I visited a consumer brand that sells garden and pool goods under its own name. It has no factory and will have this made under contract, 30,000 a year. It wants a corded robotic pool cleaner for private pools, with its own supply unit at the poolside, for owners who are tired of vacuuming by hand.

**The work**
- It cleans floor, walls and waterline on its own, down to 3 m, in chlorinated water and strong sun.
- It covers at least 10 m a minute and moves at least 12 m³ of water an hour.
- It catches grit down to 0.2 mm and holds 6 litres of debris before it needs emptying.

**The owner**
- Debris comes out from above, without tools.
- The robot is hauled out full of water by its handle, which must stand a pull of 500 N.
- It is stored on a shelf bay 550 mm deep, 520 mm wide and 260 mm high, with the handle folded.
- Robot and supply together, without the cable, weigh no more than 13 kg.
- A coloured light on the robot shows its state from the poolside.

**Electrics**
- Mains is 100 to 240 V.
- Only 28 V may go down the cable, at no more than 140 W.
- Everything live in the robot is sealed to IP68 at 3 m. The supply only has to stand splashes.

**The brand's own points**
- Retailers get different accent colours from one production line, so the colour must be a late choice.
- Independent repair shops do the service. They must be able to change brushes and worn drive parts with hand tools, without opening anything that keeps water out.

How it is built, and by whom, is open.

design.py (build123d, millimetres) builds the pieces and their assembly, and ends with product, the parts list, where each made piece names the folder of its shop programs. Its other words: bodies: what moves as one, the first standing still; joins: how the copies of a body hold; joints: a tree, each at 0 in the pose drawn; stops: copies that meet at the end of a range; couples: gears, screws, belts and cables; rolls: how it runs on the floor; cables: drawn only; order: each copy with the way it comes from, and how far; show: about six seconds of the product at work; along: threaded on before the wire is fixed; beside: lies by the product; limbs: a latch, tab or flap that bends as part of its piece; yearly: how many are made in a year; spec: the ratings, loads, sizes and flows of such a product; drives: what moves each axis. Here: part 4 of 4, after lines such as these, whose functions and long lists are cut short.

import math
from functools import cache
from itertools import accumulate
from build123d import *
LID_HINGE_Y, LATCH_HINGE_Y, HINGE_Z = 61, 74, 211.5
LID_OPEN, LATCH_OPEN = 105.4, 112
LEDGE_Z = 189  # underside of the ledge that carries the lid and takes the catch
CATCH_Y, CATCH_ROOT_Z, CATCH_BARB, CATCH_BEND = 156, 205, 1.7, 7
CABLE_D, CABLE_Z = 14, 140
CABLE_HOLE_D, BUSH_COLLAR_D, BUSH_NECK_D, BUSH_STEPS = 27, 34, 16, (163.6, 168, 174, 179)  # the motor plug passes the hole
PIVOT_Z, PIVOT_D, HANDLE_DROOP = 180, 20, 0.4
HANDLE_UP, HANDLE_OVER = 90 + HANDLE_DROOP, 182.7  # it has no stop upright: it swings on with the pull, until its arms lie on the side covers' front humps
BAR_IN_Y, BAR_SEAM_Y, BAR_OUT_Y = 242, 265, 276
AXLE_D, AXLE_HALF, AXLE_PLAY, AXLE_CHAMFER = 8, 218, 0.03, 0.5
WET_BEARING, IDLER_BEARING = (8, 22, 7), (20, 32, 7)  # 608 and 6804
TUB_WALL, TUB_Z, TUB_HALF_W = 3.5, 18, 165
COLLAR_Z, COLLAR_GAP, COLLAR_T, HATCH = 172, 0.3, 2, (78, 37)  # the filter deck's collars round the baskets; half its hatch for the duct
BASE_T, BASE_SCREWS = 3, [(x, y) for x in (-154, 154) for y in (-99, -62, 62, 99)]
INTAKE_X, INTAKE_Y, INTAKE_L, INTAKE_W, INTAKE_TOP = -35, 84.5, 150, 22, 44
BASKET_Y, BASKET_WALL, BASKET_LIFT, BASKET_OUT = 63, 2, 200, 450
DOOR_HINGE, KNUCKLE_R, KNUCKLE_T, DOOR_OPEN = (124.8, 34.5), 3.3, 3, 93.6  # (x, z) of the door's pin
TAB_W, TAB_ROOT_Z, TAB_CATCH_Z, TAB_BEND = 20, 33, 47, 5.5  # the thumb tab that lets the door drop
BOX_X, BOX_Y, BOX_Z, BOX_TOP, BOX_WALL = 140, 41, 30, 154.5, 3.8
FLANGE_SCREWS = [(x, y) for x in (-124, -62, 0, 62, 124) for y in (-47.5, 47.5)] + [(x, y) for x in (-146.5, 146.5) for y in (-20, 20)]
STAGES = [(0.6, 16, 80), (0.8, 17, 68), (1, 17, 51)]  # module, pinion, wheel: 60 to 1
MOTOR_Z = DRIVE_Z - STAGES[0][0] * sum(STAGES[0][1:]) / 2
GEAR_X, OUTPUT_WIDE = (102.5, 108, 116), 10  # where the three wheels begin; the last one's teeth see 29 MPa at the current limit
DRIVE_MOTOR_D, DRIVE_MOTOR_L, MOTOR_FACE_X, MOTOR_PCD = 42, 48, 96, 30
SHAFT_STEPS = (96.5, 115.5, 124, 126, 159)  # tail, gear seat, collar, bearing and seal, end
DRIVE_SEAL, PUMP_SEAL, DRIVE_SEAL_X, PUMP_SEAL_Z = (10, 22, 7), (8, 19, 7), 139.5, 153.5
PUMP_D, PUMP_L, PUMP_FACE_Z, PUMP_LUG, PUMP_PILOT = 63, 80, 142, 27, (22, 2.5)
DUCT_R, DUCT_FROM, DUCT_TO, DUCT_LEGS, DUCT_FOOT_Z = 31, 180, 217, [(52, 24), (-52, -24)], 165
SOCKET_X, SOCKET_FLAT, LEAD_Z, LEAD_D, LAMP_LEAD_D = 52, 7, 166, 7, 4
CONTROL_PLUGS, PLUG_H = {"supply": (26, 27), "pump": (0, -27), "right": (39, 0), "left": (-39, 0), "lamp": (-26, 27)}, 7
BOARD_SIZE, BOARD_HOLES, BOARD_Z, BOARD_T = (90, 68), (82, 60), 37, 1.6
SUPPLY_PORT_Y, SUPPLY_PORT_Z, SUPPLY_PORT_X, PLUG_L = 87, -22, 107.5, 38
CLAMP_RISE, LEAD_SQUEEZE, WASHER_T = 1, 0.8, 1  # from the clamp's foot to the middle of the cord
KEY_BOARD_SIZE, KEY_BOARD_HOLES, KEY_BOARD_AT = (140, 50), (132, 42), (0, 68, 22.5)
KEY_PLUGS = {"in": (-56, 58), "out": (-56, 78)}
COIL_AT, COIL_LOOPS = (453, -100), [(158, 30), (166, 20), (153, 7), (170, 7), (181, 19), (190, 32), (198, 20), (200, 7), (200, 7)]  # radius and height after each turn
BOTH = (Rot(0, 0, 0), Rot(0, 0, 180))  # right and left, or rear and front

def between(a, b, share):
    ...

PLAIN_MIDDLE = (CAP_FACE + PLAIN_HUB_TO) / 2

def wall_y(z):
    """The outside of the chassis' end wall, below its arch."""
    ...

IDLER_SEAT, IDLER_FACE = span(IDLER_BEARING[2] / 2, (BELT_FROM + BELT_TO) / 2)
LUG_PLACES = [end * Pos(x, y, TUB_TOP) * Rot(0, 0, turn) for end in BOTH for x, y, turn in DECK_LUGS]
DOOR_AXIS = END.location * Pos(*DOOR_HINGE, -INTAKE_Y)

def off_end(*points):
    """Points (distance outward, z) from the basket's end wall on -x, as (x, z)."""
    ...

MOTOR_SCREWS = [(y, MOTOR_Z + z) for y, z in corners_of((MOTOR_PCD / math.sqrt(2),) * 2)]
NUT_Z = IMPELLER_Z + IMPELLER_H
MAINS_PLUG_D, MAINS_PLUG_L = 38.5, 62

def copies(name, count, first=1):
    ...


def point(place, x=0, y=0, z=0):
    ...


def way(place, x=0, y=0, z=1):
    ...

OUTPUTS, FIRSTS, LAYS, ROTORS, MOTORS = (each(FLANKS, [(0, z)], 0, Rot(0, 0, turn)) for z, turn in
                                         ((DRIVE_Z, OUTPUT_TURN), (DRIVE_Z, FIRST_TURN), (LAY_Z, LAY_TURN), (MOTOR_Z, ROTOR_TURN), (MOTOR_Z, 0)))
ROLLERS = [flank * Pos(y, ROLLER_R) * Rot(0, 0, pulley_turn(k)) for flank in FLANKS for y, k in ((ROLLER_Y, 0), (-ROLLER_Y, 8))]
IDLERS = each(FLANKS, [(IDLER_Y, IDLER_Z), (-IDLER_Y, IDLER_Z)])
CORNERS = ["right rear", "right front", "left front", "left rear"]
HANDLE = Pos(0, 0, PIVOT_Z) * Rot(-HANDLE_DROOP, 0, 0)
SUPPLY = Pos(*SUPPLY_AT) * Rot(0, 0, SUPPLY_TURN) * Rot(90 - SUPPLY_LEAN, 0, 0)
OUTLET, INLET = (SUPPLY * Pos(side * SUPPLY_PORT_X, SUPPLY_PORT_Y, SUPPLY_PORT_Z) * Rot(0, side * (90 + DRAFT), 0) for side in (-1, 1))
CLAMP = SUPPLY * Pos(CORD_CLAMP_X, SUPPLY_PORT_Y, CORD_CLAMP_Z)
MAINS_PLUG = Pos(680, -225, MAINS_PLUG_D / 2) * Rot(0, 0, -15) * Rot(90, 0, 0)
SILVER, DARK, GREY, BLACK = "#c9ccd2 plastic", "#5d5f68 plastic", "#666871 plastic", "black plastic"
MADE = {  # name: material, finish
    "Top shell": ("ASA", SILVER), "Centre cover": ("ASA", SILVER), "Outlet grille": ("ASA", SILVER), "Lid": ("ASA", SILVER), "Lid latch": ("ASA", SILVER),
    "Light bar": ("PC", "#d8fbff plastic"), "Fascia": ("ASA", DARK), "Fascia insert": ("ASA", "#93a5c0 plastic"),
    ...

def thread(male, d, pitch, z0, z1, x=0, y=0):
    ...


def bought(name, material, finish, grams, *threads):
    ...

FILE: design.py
def stainless(size, *names):
    return {name: {"bought": size, "material": "stainless steel 316", "finish": "stainless steel"} for name in names}


DRIVE_MOTOR = "brushless motor 42 x 48, 24 V 20 W, 3100 rpm, with Hall sensors"
PUMP_MOTOR = "brushless motor 63 x 80, 24 V 90 W, 2800 rpm, stainless shaft"
WET = "plastic ball bearing %d x %d x %d, acetal with glass balls"
PIECES = {
    **{name: {"folder": name.lower().replace(" ", "_"), "material": material, "finish": finish} for name, (material, finish) in MADE.items()},
    **stainless("TAPPING 3.5x13", "Base screw", "Foot screw", "Gear cover screw", "Gear case screw", "Pump screw", "Duct screw", "Clamp screw",
                "Fascia screw", "Bar screw", "Arm screw", "Pivot screw", "Supply screw", "Anchor screw", "Deck screw", "Shell screw", "Panel screw", "Cover screw"),
    **stainless("TAPPING 3.5x16", "Bush screw"),
    **stainless("TAPPING 2.9x13", "Top screw", "Basket screw"), **stainless("TAPPING 2.9x9.5", "Board screw", "Converter screw", "Key board screw"),
    **stainless("TAPPING 4.2x19", "Frame screw"), **stainless("ISO7045 M4x12", "Flange screw"), **stainless("ISO7045 M3x6", "Motor screw"),
    **{name: bought("knurled hinge pin 3 x 26, stainless", "stainless steel 316", "stainless steel", 1.4) for name in ("Lid pin", "Latch pin", "Door pin")},
    **stainless("ISO2338 5x32", "Lay pin"), **stainless("ISO7040 M5", "Impeller nut"),
    "Cross pin": bought("slotted spring pin ISO 8752 3 x 16, stainless", "stainless steel 316", "stainless steel", 0.6),
    **stainless("INSERT M4x8", "Flange insert"),
    "Track belt": bought("timing belt HTD 920-5M-20, chloroprene with aramid cords", "rubber CR", "#666871 rubber", 62),
    "Shaft bearing inner": {"bought": "BEARING 6800"}, "Shaft bearing outer": {"bought": "BEARING 6800"},
    "Tail bearing inner": {"bought": "BEARING 685"}, "Tail bearing outer": {"bought": "BEARING 685"},
    "Wet bearing inner": bought(WET % WET_BEARING, "acetal (POM)", "white plastic", 1), "Wet bearing outer": bought(WET % WET_BEARING, "acetal (POM)", "white plastic", 3),
    "Idler bearing inner": bought(WET % IDLER_BEARING, "acetal (POM)", "white plastic", 1.3), "Idler bearing outer": bought(WET % IDLER_BEARING, "acetal (POM)", "white plastic", 4),
    "Drive seal": bought("rotary shaft seal %d x %d x %d, twin lip, NBR, stainless spring" % DRIVE_SEAL, "rubber NBR", "black rubber", 4),
    "Pump seal": bought("rotary shaft seal %d x %d x %d, twin lip, NBR, stainless spring" % PUMP_SEAL, "rubber NBR", "black rubber", 3),
    "Box O-ring": bought("O-ring 220 x 3, NBR 70", "rubber NBR", "black rubber", 6),
    "Pump O-ring": bought("O-ring 46 x 2, NBR 70", "rubber NBR", "black rubber", 0.6),
    "Gap pad": bought("thermal gap pad 100 x 72 x 1.2, silicone, 3 W/mK, self-adhesive", "silicone", "grey rubber", 22),
    "Sealing washer": bought("bonded seal for a 3.5 screw, 7.2 x 1, stainless ring with an NBR lip", "stainless steel 316", "stainless steel", 0.2),
    "Rim gasket": bought("silicone sponge cord 2 mm, joined to a ring round the edge", "foam", "grey rubber", 1.2),
    "Slot gasket": bought("silicone sponge cord 2 mm, joined to a ring round the slot", "foam", "grey rubber", 0.4),
    "Drive motor": bought(DRIVE_MOTOR, "steel", "zinc steel", 270,
                          *[thread(False, 3, 0.5, MOTOR_FACE_X, MOTOR_FACE_X - 5, y, z - MOTOR_Z) for y, z in MOTOR_SCREWS]),
    "Drive rotor": bought(DRIVE_MOTOR, "steel", "steel", 80),
    "Pump motor": bought(PUMP_MOTOR, "steel", "zinc steel", 950),
    "Pump rotor": bought(PUMP_MOTOR, "stainless steel 316", "stainless steel", 340, thread(True, 5, 0.8, NUT_Z + 8, NUT_Z - 1)),
    "Filter mesh": {**bought("woven polyester filter mesh, 180 micron, sewn to a sleeve", "fabric", "white fabric", 8), "flexible": True},
    "LED strip": {**bought("RGB LED strip 24 V 2 W, potted, IP68", "TPU", "white plastic", 6), "flexible": True},
    "Desiccant bag": bought("silica gel bag, 10 g", "fabric", "white fabric", 10),
    "Converter": bought("potted power supply 100-240 V to 28 V 5 A, 93%, full load to 90 C case, class II, fused, with overheat cut-out", "aluminium 6063-T6", "aluminium", 560),
    "Panel socket": bought("circular panel socket M16, 3 poles, 10 A, IP68, with O-ring", "brass C360", "nickel", 22, thread(True, 16, 1.5, 0, -10)),
    "Port nut": bought("lock nut M16 x 1.5, nickel-plated brass", "brass C360", "nickel", 3, thread(False, 16, 1.5, 0, 3)),
    "Motor socket": bought("circular panel socket M16 with a flat, 3 poles, 10 A, IP68, with O-ring", "PA6-GF30", BLACK, 9, thread(True, 16, 1.5, 0, -10)),
    "Lamp socket": bought("circular panel socket M16 with a flat, 4 poles, 4 A, IP68, with O-ring", "PA6-GF30", BLACK, 9, thread(True, 16, 1.5, 0, -10)),
    "Lamp plug": bought("angled circular plug, 4 poles, 4 A, IP68, with a coupling ring", "PA6", BLACK, 14),
    "Mains plug": bought("two-pin mains plug CEE 7/17, 10 A, moulded on an outdoor cord H05RN-F 2 x 1", "PVC", BLACK, 161),

    "Mains gland": bought("short cable gland M16 x 1.5 for 5 to 8 mm, IP68, with O-ring", "brass C360", "nickel", 20, thread(True, 16, 1.5, 0, -9)),
    "Motor plug": bought("angled circular plug, 3 poles, 10 A, IP68, with a coupling ring, moulded on the floating cable", "PA6", BLACK, 14),
    "Supply plug": bought("straight circular plug, 3 poles, 10 A, IP68, with a coupling ring", "brass C360", "chrome", 60),
    "Strain relief": bought("strain relief bush, 95 Shore A, moulded on the floating cable and its aramid core", "TPU", "grey rubber", 9),
}

UP, DOWN, ACROSS = [0, 0, 1], [0, 0, -1], [1, 0, 0]
SIDES = [(1, "right", [1, 0, 0], [-1, 0, 0]), (2, "left", [-1, 0, 0], [1, 0, 0])]  # copy, name, outward, inward
ENDS = [(1, "rear", [1, 0, 0], 1), (2, "front", [-1, 0, 0], -1)]  # copy, name, hinge axis, sign of y


def of(k, *names):
    return [f"{name}-{k}" for name in names]


def share(name, k, count):
    """The k-th set of so many copies."""
    return copies(name, count, (k - 1) * count + 1)


def bearing(name, k):
    return of(k, f"{name} bearing inner", f"{name} bearing outer")


BODIES = {"frame": ["Chassis-1"], "impeller": of(1, "Pump rotor", "Impeller", "Impeller nut"),
          "handle": [*of(1, "Handle frame", "Handle back", "Handle grip"), *copies("Bar screw", 4), *copies("Arm screw", 4),
                     *[copy for k in (1, 2) for copy in of(k, "Handle float", "Arm cover", "Handle pivot", "Pivot screw")]]}
JOINTS = [{"name": "impeller", "type": "hinge", "on": "frame", "moves": "impeller", "at": [0, 0, PUMP_FACE_Z], "axis": UP},
          {"name": "handle", "type": "hinge", "on": "frame", "moves": "handle", "at": [0, 0, PIVOT_Z], "axis": ACROSS, "range": [0, HANDLE_OVER], "holds_by": "hand"}]
STOPS = [{"joint": "handle", "at": angle, "between": ["Handle frame-1", cover]} for angle in (0, HANDLE_OVER) for cover in copies("Side cover", 2)]
DRIVES = [{"joint": "impeller", "by": ["Pump motor-1", "Pump rotor-1"], "rated": 0.28, "peak": 0.6, "speed": 2800 * 6}]
# The flange inserts are set hot, the hinge pins are knurled at one end, and sleeves and sponge rings are stretched on
JOINS = [*[[insert, "Motor box-1", "press"] for insert in copies("Flange insert", len(FLANGE_SCREWS))], ["Pump seal-1", "Pump plate-1", "press"],
         ["Desiccant bag-1", "Box cover-1", "press"], *[[f"Light bar-{k}", "Top shell-1", "glue"] for k in (1, 2)], *[[*of(k, "LED strip", "Light bar"), "glue"] for k in (1, 2)], ["Touch panel-1", "Supply front-1", "glue"],
         ["Handle grip-1", "Handle frame-1", "stake"], ["Gap pad-1", "Supply back-1", "glue"],
         # the plugs are locked by their threaded coupling rings
         ["Motor plug-1", "Motor socket-1", "press"], ["Supply plug-1", "Panel socket-1", "press"], ["Lamp plug-1", "Lamp socket-1", "press"]]
COUPLES, LIMBS = [], []


def hinge(name, place, x, copies_):
    BODIES[name] = copies_
    JOINTS.append({"name": name, "type": "hinge", "on": "frame", "moves": name, "at": point(place, 0, 0, x), "axis": ACROSS})


for k, side, outward, inward in SIDES:
    hinge(f"{side} drive", OUTPUTS[k - 1], SHAFT_STEPS[3], [*of(k, "Output shaft", "Output gear", "Cross pin", "Drive pulley", "Shaft bearing inner", "Tail bearing inner"), f"Wet bearing outer-{4 + k}"])
    hinge(f"{side} second gear", LAYS[k - 1], GEAR_X[2], of(k, "Second gear"))
    hinge(f"{side} first gear", FIRSTS[k - 1], GEAR_X[1], of(k, "First gear"))
    hinge(f"{side} rotor", ROTORS[k - 1], MOTOR_FACE_X, of(k, "Drive rotor", "Motor pinion"))
    train = [("rotor", "Motor pinion"), ("first gear", "First gear"), ("second gear", "Second gear"), ("drive", "Output gear")]
    COUPLES += [{"follows": f"{side} {fast}", "drive": f"{side} {slow}", "ratio": -wheel / pinion, "between": of(k, small, large)}
                for (fast, small), (slow, large), (_, pinion, wheel) in zip(train, train[1:], STAGES)][::-1]
    DRIVES.append({"joint": f"{side} drive", "by": of(k, "Drive motor", "Drive rotor"), "rated": 1.5, "peak": 3, "speed": 312})
    JOINS += [[*of(k, *pair), "press"] for pair in (("Output gear", "Output shaft"), ("Cross pin", "Output shaft"), ("Lay pin", "Gear case"),
                                                    ("Shaft bearing inner", "Output shaft"), ("Shaft bearing outer", "Gear case"), ("Tail bearing outer", "Gear cover"))]
    JOINS += [[*of(k, "Trim strip", "Side cover"), "snap"], [*of(k, "Fascia insert", "Fascia"), "snap"], [*of(k, "Inlet flap", "Basket door"), "snap"]]
    JOINS += [[*of(k, "Motor pinion", "Drive rotor"), "glue"], [f"Drive seal-{k}", "Motor box-1", "press"], [f"Wet bearing outer-{4 + k}", f"Drive pulley-{k}", "press"], [f"Drain flap-{k}", "Base plate-1", "snap"]]

for k, corner in enumerate(CORNERS, 1):
    side, belt = corner.split()[0], (k + 1) // 2
    hinge(f"{corner} roller", ROLLERS[k - 1], PLAIN_MIDDLE, of(k, "Roller tube", "Roller float", "Brush sleeve", "Sponge ring", "Bearing cap", "Drive cap", "Roller pulley", "Wet bearing outer"))
    hinge(f"{corner} idler", IDLERS[k - 1], IDLER_SEAT, of(k, "Idler", "Idler bearing outer"))
    COUPLES += [{"follows": f"{corner} {name}", "drive": f"{side} drive", "between": [f"{wheel}-{k}", f"Drive pulley-{belt}"], "belt": f"Track belt-{belt}", "crossed": name == "idler"}
                for name, wheel in (("roller", "Roller pulley"), ("idler", "Idler"))]
    JOINS += [[*of(k, *pair), "press"] for pair in (("Brush sleeve", "Roller tube"), ("Roller float", "Roller tube"), ("Sponge ring", "Brush sleeve"), ("Roller pulley", "Drive cap"),
                                                    ("Wet bearing outer", "Bearing cap"), ("Idler bearing inner", "Eccentric bush"))]
    JOINS += [[*of(k, *pair), "snap"] for pair in (("Bearing cap", "Roller tube"), ("Drive cap", "Roller tube"), ("Idler bearing outer", "Idler"))]
    JOINS += [[f"Lid pin-{k}", f"Lid-{belt}", "press"], [f"Latch pin-{k}", f"Lid latch-{belt}", "press"]]

for k, end, axis, sign in ENDS:
    BODIES[f"{end} lid"] = [f"Lid-{k}", *share("Lid pin", k, 2)]
    BODIES[f"{end} latch"] = [f"Lid latch-{k}", *share("Latch pin", k, 2)]
    BODIES[f"{end} basket"] = [*of(k, "Basket frame", "Filter mesh", "Door pin", "Basket handle"), *share("Basket screw", k, 2)]
    BODIES[f"{end} door"] = of(k, "Basket door", "Inlet flap")
    freed = {f"{end} catch": CATCH_BEND}
    JOINTS += [{"name": f"{end} lid", "type": "hinge", "on": "frame", "moves": f"{end} lid", "at": [0, sign * LID_HINGE_Y, HINGE_Z], "axis": axis, "range": [0, LID_OPEN], "after": freed, "holds_by": "hand"},
               {"name": f"{end} latch", "type": "hinge", "on": f"{end} lid", "moves": f"{end} latch", "at": [0, sign * LATCH_HINGE_Y, HINGE_Z], "axis": axis, "range": [0, LATCH_OPEN], "after": freed, "holds_by": "hand"},
               {"name": f"{end} basket", "type": "slide", "on": "frame", "moves": f"{end} basket", "at": [0, sign * INTAKE_Y, INTAKE_TOP], "axis": UP, "range": [0, BASKET_OUT], "comes_out": True, "holds_by": "hand",
                "after": {**freed, f"{end} lid": LID_OPEN}},
               {"name": f"{end} door", "type": "hinge", "on": f"{end} basket", "moves": f"{end} door", "at": point(BOTH[k - 1] * DOOR_AXIS), "axis": [0, -sign, 0], "range": [0, DOOR_OPEN], "holds_by": of(k, "Basket door", "Basket frame"),
                "after": {**freed, f"{end} lid": LID_OPEN, f"{end} basket": BASKET_OUT, f"{end} tab": TAB_BEND}}]
    (root_x, _), = off_end((1.4, TAB_ROOT_Z))
    LIMBS.append({"name": f"{end} tab", "of": f"Basket door-{k}", "box": [[root_x - 10, INTAKE_Y - TAB_W / 2 - 1, TAB_ROOT_Z], [root_x + 2, INTAKE_Y + TAB_W / 2 + 1, TAB_CATCH_Z + 16]],
                  "at": point(BOTH[k - 1], root_x, INTAKE_Y, TAB_ROOT_Z), "axis": [0, -sign, 0], "range": [0, TAB_BEND]})
    LIMBS.append({"name": f"{end} catch", "of": f"Lid latch-{k}", "box": [[-8, CATCH_Y - 3, LEDGE_Z - 6], [8, CATCH_Y + 2, CATCH_ROOT_Z - 2]], "at": [0, sign * (CATCH_Y - 0.7), CATCH_ROOT_Z - 2], "axis": [-sign, 0, 0], "range": [0, CATCH_BEND]})
    STOPS += [{"joint": f"{end} lid", "at": 0, "between": [f"Lid-{k}", "Top shell-1"]}, {"joint": f"{end} lid", "at": LID_OPEN, "between": [f"Lid-{k}", "Filter deck-1"]},
              *[{"joint": f"{end} latch", "at": angle, "between": of(k, "Lid latch", "Lid")} for angle in (0, LATCH_OPEN)],
              *[{"joint": f"{end} door", "at": angle, "between": of(k, "Basket door", "Basket frame")} for angle in (0, DOOR_OPEN)],
              {"joint": f"{end} basket", "at": 0, "between": [f"Basket door-{k}", "Base plate-1"]}]
    JOINS += [[*of(k, "Filter mesh", "Basket frame"), "overmould"], [*of(k, "Door pin", "Basket frame"), "press"]]


def put(names, direction=None, travel=40):
    return {"put": [names] if isinstance(names, str) else names, **({"from": direction, "travel": travel} if direction else {})}


def by_path(name, *moves):
    return {"put": [name], "path": list(moves)}


def group(name, *steps):
    return {"group": name, "steps": list(steps)}


def gear_unit(k, side, outward, inward):
    return [group(f"{side} geared motor", put(f"Gear cover-{k}"), put(bearing("Tail", k), outward), put(of(k, "Drive motor", "Drive rotor"), inward),
                  put(share("Motor screw", k, 4), outward), put(f"Motor pinion-{k}", outward)),
            group(f"{side} gear unit", put(f"Gear case-{k}"), put(bearing("Shaft", k), inward), put(f"Lay pin-{k}", inward), put(f"Output shaft-{k}", inward, 70),
                  *[put(f"{gear}-{k}", inward) for gear in ("Output gear", "Second gear", "First gear")], put(f"@{side} geared motor", inward), put(share("Gear cover screw", k, 4), inward, 70))]


def roller(k, corner):
    outward, inward = SIDES[(k - 1) // 2][2:]
    return [group(f"{corner} roller", put(f"Roller tube-{k}"), put(f"Brush sleeve-{k}", inward, 185), put(f"Sponge ring-{k}", outward, 50), put(f"Bearing cap-{k}", inward),
                  put(bearing("Wet", k), inward), put(f"Roller float-{k}", outward, 50), put(f"Drive cap-{k}", outward)),
            put(f"@{corner} roller", outward, 220),
            group(f"{corner} idler", put(f"Idler-{k}"), put(bearing("Idler", k), outward), put(f"Eccentric bush-{k}", inward))]


def belt_drive(k, side, outward, inward):
    """The belt goes on slack, on its two roller pulleys; each idler comes down on its back, in full view, and the frame goes on last."""
    ours = CORNERS[2 * k - 2:2 * k]
    return [group(f"{side} drive pulley", put(f"Drive pulley-{k}"), put(bearing("Wet", 4 + k), outward)), put(f"@{side} drive pulley", outward, 80),
            group(f"{side} belt", put(f"Track belt-{k}"), *[put(pulley, outward, 50) for pulley in share("Roller pulley", k, 2)]), put(f"@{side} belt", outward, 50),
            *[by_path(f"@{corner} idler", [5 * outward[0], 0, 0], [0, 0, 12], [60 * outward[0], 0, 0]) for corner in ours], put(share("Bush screw", k, 2), outward, 60),
            put(f"Side frame-{k}", outward, 50), put(share("Frame screw", k, 4), outward, 60)]


def basket(k, end, axis, sign):
    return [group(f"{end} basket door", put(f"Basket door-{k}"), put(f"Inlet flap-{k}", UP)),
            group(f"{end} basket", put(f"Filter mesh-{k}"), put(f"Basket frame-{k}", DOWN, 160), put(f"Basket handle-{k}", UP),
                  put(f"Basket screw-{2 * k - 1}", axis), put(f"Basket screw-{2 * k}", [-axis[0], 0, 0]), put(f"@{end} basket door", DOWN), put(f"Door pin-{k}", [0, sign, 0])),
            put(f"@{end} basket", UP, BASKET_LIFT + 10)]


def lid_and_latch(k, end, axis, sign):
    """The lid's pins go in from the middle, before the centre cover."""
    sides = list(zip((2 * k - 1, 2 * k), (sign, -sign)))
    return [group(f"{end} lid", put(f"Lid-{k}"), put(f"Lid latch-{k}", UP), *[put(f"Latch pin-{pin}", [x, 0, 0]) for pin, x in sides]), put(f"@{end} lid", UP, 60),
            *[by_path(f"Lid pin-{pin}", [-30 * x, 0, 0], [0, -30 * sign, 0], [0, 0, 40]) for pin, x in sides]]


def fascia_steps(k, outward):
    return [put(f"End float-{k}", outward, 70), put(f"Fascia-{k}", outward, 70), put(share("Fascia screw", k, 4), outward, 60), put(f"Fascia insert-{k}", outward)]


def steps(make, over):
    return [step for item in over for step in make(*item)]


def on_sides(name, count, inside=False, travel=40):
    return [put(share(name, k, count), inward if inside else outward, travel) for k, _, outward, inward in SIDES]


FACE, BEHIND, AHEAD, ASTERN = way(SUPPLY), way(SUPPLY, z=-1), [0, -1, 0], [0, 1, 0]
TO_BAR, TO_PIVOTS = way(HANDLE, 0, 1, 0), way(HANDLE, 0, -1, 0)
ORDER = [
    put("Chassis-1"), *[put(f"Centre support-{k}", [0, sign * (wall_y(0) - wall_y(1)), -1], 100) for k, _, _, sign in ENDS],
    group("base", put("Base plate-1"), put(copies("Drain flap", 2), DOWN)), put("@base", DOWN), put(copies("Base screw", len(BASE_SCREWS)), DOWN),
    *fascia_steps(1, AHEAD), *fascia_steps(2, ASTERN),
    *steps(gear_unit, SIDES),
    group("box cover", put("Box cover-1"), put("Control board-1", UP), put(copies("Board screw", 4), UP), put("Desiccant bag-1", UP)),
    group("pump plate", put("Pump plate-1"), put("Pump O-ring-1", UP), put("Pump seal-1", UP)),
    group("motor unit", put("Motor box-1"), put(copies("Flange insert", len(FLANGE_SCREWS)), DOWN), *on_sides("Drive seal", 1),
          put(["Motor socket-1", "Lamp socket-1"], UP), put(copies("Port nut", 2), DOWN, 130),
          *[by_path(f"@{side} gear unit", [26 * inward[0], 0, 0], [0, 0, -130]) for _, side, _, inward in SIDES], put(copies("Gear case screw", 4), DOWN, 140),
          put("@pump plate", DOWN, 140), put(["Pump motor-1", "Pump rotor-1"], DOWN, 190), put(copies("Pump screw", 4), DOWN, 130),
          put("Box O-ring-1", DOWN), put("@box cover", DOWN, 50), put(copies("Flange screw", len(FLANGE_SCREWS)), DOWN),  # the leads are plugged in with the cover beside the box
          *[put(f"Cross pin-{k}", way(place, 1, 0, 0), 25) for k, place in enumerate(OUTPUTS, 1)]),
    put("@motor unit", UP, 220), put(copies("Foot screw", 4), UP, 220),
    put("Strain relief-1", ACROSS), put("Anchor plate-1", ACROSS), put(copies("Anchor screw", 2), ACROSS), put("Motor plug-1", UP, 70),
    put("Cable panel-1", SIDES[0][2], 60), put("Flank panel-1", SIDES[1][2], 60), *on_sides("Panel screw", 2),
    group("handle", put("Handle frame-1"), put("Handle grip-1", TO_PIVOTS), put(copies("Handle float", 2), TO_BAR), put("Handle back-1", TO_BAR), put(copies("Bar screw", 4), TO_PIVOTS),
          *on_sides("Arm cover", 1), *on_sides("Arm screw", 2, True), *on_sides("Handle pivot", 1, True), *on_sides("Pivot screw", 1, True, 60)),
    put("@handle", UP, 90), put("Filter deck-1", UP, 60), put(copies("Deck screw", len(LUG_PLACES)), UP),
    group("shell", put("Top shell-1"), put("Light bar-1", ASTERN, 20), put("LED strip-1", ASTERN, 20), put("Light bar-2", AHEAD, 20), put("LED strip-2", AHEAD, 20)), put("@shell", UP, 130), *on_sides("Shell screw", 2), put("Lamp plug-1", UP, 80),
    put(copies("Axle", 2), ACROSS, 2 * AXLE_HALF), *steps(roller, enumerate(CORNERS, 1)), *steps(belt_drive, SIDES),
    *[by_path(f"Side cover-{k}", [16 * outward[0], 0, -2.8], [44 * outward[0], 0, 0]) for k, _, outward, _ in SIDES],  # under the handle's feet, and up its spigots' cones
    *on_sides("Cover screw", 3), *on_sides("Trim strip", 1),
    put("Impeller-1", UP, 60), put("Impeller nut-1", UP), put("Pump duct-1", UP, 80), put(copies("Duct screw", 2), UP, 80), put("Outlet grille-1", UP),
    *steps(basket, ENDS),
    *steps(lid_and_latch, ENDS), put("Centre cover-1", UP), put(copies("Top screw", 2), UP),
    group("supply face", put("Supply front-1"), put("Touch panel-1", FACE), put("Key board-1", BEHIND, 50), put(copies("Key board screw", 4), BEHIND, 50)),
    group("supply", put("Supply back-1"), put("Panel socket-1", way(OUTLET)), put("Mains gland-1", way(INLET)),
          *[by_path(nut, way(port, z=-13), way(SUPPLY, z=50)) for nut, port in (("Port nut-3", OUTLET), ("Port nut-4", INLET))],
          put("Gap pad-1", FACE, 60), put("Converter-1", FACE, 60), put(copies("Converter screw", 4), FACE, 60), put("Cable clamp-1", FACE), put(copies("Clamp screw", 2), FACE),
          put(["Rim gasket-1", "Slot gasket-1"], FACE), put("@supply face", FACE), put(copies("Sealing washer", 4), BEHIND, 60), put(copies("Supply screw", 4), BEHIND, 60),
          put("Supply plug-1", way(OUTLET))),
    put("@supply", UP, 100), put("Mains plug-1", UP),
]


def cable(d, finish, points, start=None, end=None):
    points = [Vector(*p) for p in points]
    ways = [((b - p).normalized() if b != p else Vector()) + ((p - a).normalized() if a != p else Vector()) for a, p, b in zip(points[:1] + points, points, points[1:] + points[-1:])]
    ways[0], ways[-1] = Vector(start or ways[0]), Vector(end or ways[-1])
    return {"d": d, "finish": finish, "through": [["frame", [round(v, 2) for v in p], [round(v, 3) for v in w.normalized()]] for p, w in zip(points, ways)]}


def coil():
    """The floating cable's slack, on the floor beside the robot."""
    points = []
    for k in range(12 * len(COIL_LOOPS) - 15):
        r, z = between(COIL_LOOPS[k // 12:], COIL_LOOPS[k // 12 + 1:], k % 12 / 12)[0]
        points.append((COIL_AT[0] + r * math.cos(math.radians(30 * k - 30)), COIL_AT[1] + r * math.sin(math.radians(30 * k - 30)), z))
    return points


def in_supply(*points):
    return [point(SUPPLY, *p) for p in points]


def across(outward, *points):
    return [(outward[0] * x, y, z) for x, y, z in points]


def plug_top(name):
    return (*CONTROL_PLUGS[name], BOARD_Z + BOARD_T + PLUG_H)


# Mains, 100 to 240 V, 2 A: the cord is clamped, and ends on the converter, which has the fuse, cuts out when hot and needs no earth.
#   It loses 8 W in plain running, and 10 W at full load; the gap pad and the air in the box keep its case within 40 K of the day.
# 28 V, 5 A: converter, key board (the power key's transistor cuts it), socket, floating cable (plus, minus, LIN signal), motor plug, control board (fuse 6.3 A).
#   Pump motor: 2.4 A for the 0.18 N m that the impeller takes at 2800 rpm, and 3.6 A at its rated 0.28 N m (7.5 A in its phases as it starts),
#     from three bridges on the control board by the pump lead. It loses up to 19 W, which the pump plate gives to the water.
#   Drive motors: 0.6 A each, and 1 A at most, where each driver's shunt and comparator hold them to 3 N m; by the drive leads, which also bring back the Hall sensors.
#   LED strips: 0.1 A each, from three transistors by the lamp socket, plug and lead, which branches under the centre cover in a moulded joint, IP68.
#   With 0.1 A for the boards that is 3.9 A in plain running, and 4.7 A with both tracks stalled. The controller reads all three motors' currents,
#   and slows a starting or fouled pump to what is left of 4.8 A.
# 3.3 V, 0.2 A: a converter on each board, for the controllers, the inertial sensor, the Hall sensors, the keys and the radio.
# The floating cable has no swivel: the controller counts the robot's turns and undoes them. Its aramid core ends in the bush, so a pull never reaches the plug.
# The leads in both boxes have service loops, so that they are plugged in with the box open.
CABLES = [
    cable(CABLE_D, "#8d9096 rubber", [(BUSH_STEPS[-1], 0, CABLE_Z), (230, 2, CABLE_Z), (274, 0, 132), (303, -26, 111), (340, -97, 82), (370, -144, 66), (418, -186, 50), (468, -217, 40), (535, -222, 34), *coil(),
                                      (296, -266, 7), (273, -340, 7), (215, -402, 18), (168, -431, 40), (144, -449, 57), (138, -468, 70), (147, -486, 79), point(OUTLET, z=PLUG_L)], ACROSS, way(OUTLET, z=-1)),
    cable(LEAD_D, "#8d9096 rubber", [(BUSH_STEPS[-1], 0, CABLE_Z), (BUSH_STEPS[1] + 3, 0, CABLE_Z), (157, 0, 143), (147.5, 0, 153), (137, 0, 163.7), (125, 0, LEAD_Z), (SOCKET_X + 22, 0, LEAD_Z)], [-1, 0, 0], [-1, 0, 0]),
    cable(LEAD_D, "black rubber", [point(SUPPLY, 60, SUPPLY_PORT_Y - 1, -26), point(CLAMP, z=CLAMP_RISE), point(INLET, z=-12), point(INLET, z=9), (447, -456, 71), (462, -441, 40), (485, -438, 18), (515, -440, 7), (539, -425, 4), (535, -395, 4),
                              (510, -375, 4), (478, -379, 4), (456, -409, 4), (462, -452, 4), (496, -481, 4), (545, -472, 4), (577, -438, 4), (596, -396, 4),
                                   (630, -358, 6), (652, -322, 15), point(MAINS_PLUG, z=MAINS_PLUG_L)], None, way(MAINS_PLUG, z=-1)),
    *[cable(d, "black rubber", [*across(out, (SOCKET_X, 0, BOX_TOP - 10), (57, 6, 124), (74, 12, 108), (83, -3, 96), (68, -18, 91), (50, -8, 91), (43, 14, 86), (31, 26, 68)), plug_top(name)], DOWN, DOWN)
      for (_, _, out, _), name, d in zip(SIDES, ("supply", "lamp"), (5, LAMP_LEAD_D))],
    cable(4, "black rubber", [(0, -20, PUMP_FACE_Z - PUMP_L + 5), (12, -14, 54), (30, -24, 60), (38, -28, 84), (45, -28, 108), (41, -29, 118), (32, -30, 122), (23, -31, 118), (19, -31, 108), (22, -30, 84), (10, -29, 62), plug_top("pump")], DOWN, DOWN),
    *[cable(3, "black rubber", [*across(out, (MOTOR_FACE_X - DRIVE_MOTOR_L, 0, MOTOR_Z + 13), (38, -10, 70), (48, -26, 76), (68, -28, 74), (82, -28, 60), (70, -28, 46), (52, -27, 54), (38, -14, 58)), plug_top(side)], inward, DOWN)
      for _, side, out, inward in SIDES],
    cable(LAMP_LEAD_D, "black rubber", [(-SOCKET_X - 22, 0, LEAD_Z), (-82, 0, 169.5), (-HATCH[0] - 7, 0, 177), (-HATCH[0] - 7, 0, 185), (-89, 0, 194), (-100, 0, 197), (-130, -4, 188), (-149, -26, 185), (-151, -60, 185), (-149, -120, 185), (-136, -155, 185), (-116, -174, 189)], [-1, 0, 0]),
    cable(LAMP_LEAD_D, "black rubber", [(-130, -4, 188), (-149, 26, 185), (-151, 60, 185), (-149, 120, 185), (-136, 155, 185), (-116, 174, 189)]),  # the branch to the rear lamp
    *[cable(2, finish, in_supply((-56, 80 + y, -30), (-58, 72 + y, -12), (-40, 56 + y, -5), (0, 54 + y, -5), (14 - y, 42, -4), (0, 32 - y, -3), (-40, 40 - y, -1), (KEY_PLUGS["in"][0], KEY_PLUGS["in"][1] + y, KEY_BOARD_AT[2] - PLUG_H)), FACE, FACE)
      for finish, y in (("red plastic", 2), ("black plastic", -2))],
    cable(5, "black rubber", in_supply((*KEY_PLUGS["out"], KEY_BOARD_AT[2] - PLUG_H), (-42, 82, -1), (-14, 92, -3), (-8, 116, -3), (-34, 128, -4), (-62, 116, -10), (-78, 94, -20), (10 - SUPPLY_PORT_X, SUPPLY_PORT_Y, SUPPLY_PORT_Z)), BEHIND, way(OUTLET)),
]

product = {
    "name": "Corded robotic pool cleaner", "yearly": 30000,
    "pieces": PIECES, "bodies": BODIES, "joins": JOINS, "joints": JOINTS, "stops": STOPS, "couples": COUPLES, "limbs": LIMBS, "drives": DRIVES,
    "rolls": {"along": AHEAD, "wheels": [[f"{corner} roller", f"Sponge ring-{k}"] for k, corner in enumerate(CORNERS, 1)], "driven_by": "right rear roller"},
    "beside": ["Supply back-1"], "cables": CABLES,
    "order": ORDER,
    "show": [{"light": True, "seconds": 0.3},
             {"move": {"impeller": 2160, "right drive": 400, "left drive": 400}, "seconds": 1.5, "steady": True},
             {"move": {"impeller": 4320, "right drive": 0, "left drive": 0}, "seconds": 1.5, "steady": True},
             {"move": {"handle": HANDLE_UP, "front catch": CATCH_BEND, "rear catch": CATCH_BEND}, "seconds": 0.8},
             {"move": {"front latch": 30}, "seconds": 0.3}, {"move": {"front lid": LID_OPEN, "front latch": 0}, "seconds": 0.8},
             {"move": {"handle": 0}, "seconds": 0.5}, {"move": {"front basket": BASKET_LIFT}, "seconds": 0.8}],
    "spec": {"grams": 11500,
             "volts": 28, "watts": 140, "ip": 68, "depth_m": 3,  # of the motor unit; the supply is splash-proof
             "loads": [{"on": "Handle frame-1", "newtons": 500, "way": TO_BAR, "at": point(HANDLE, y=BAR_SEAM_Y)}],
             "flows": [{"of": "water", "bar": 0.05, "in": [INTAKE_X, INTAKE_Y, TUB_Z], "out": [DUCT_R - 10, 0, DUCT_TO - 3]}]},
}
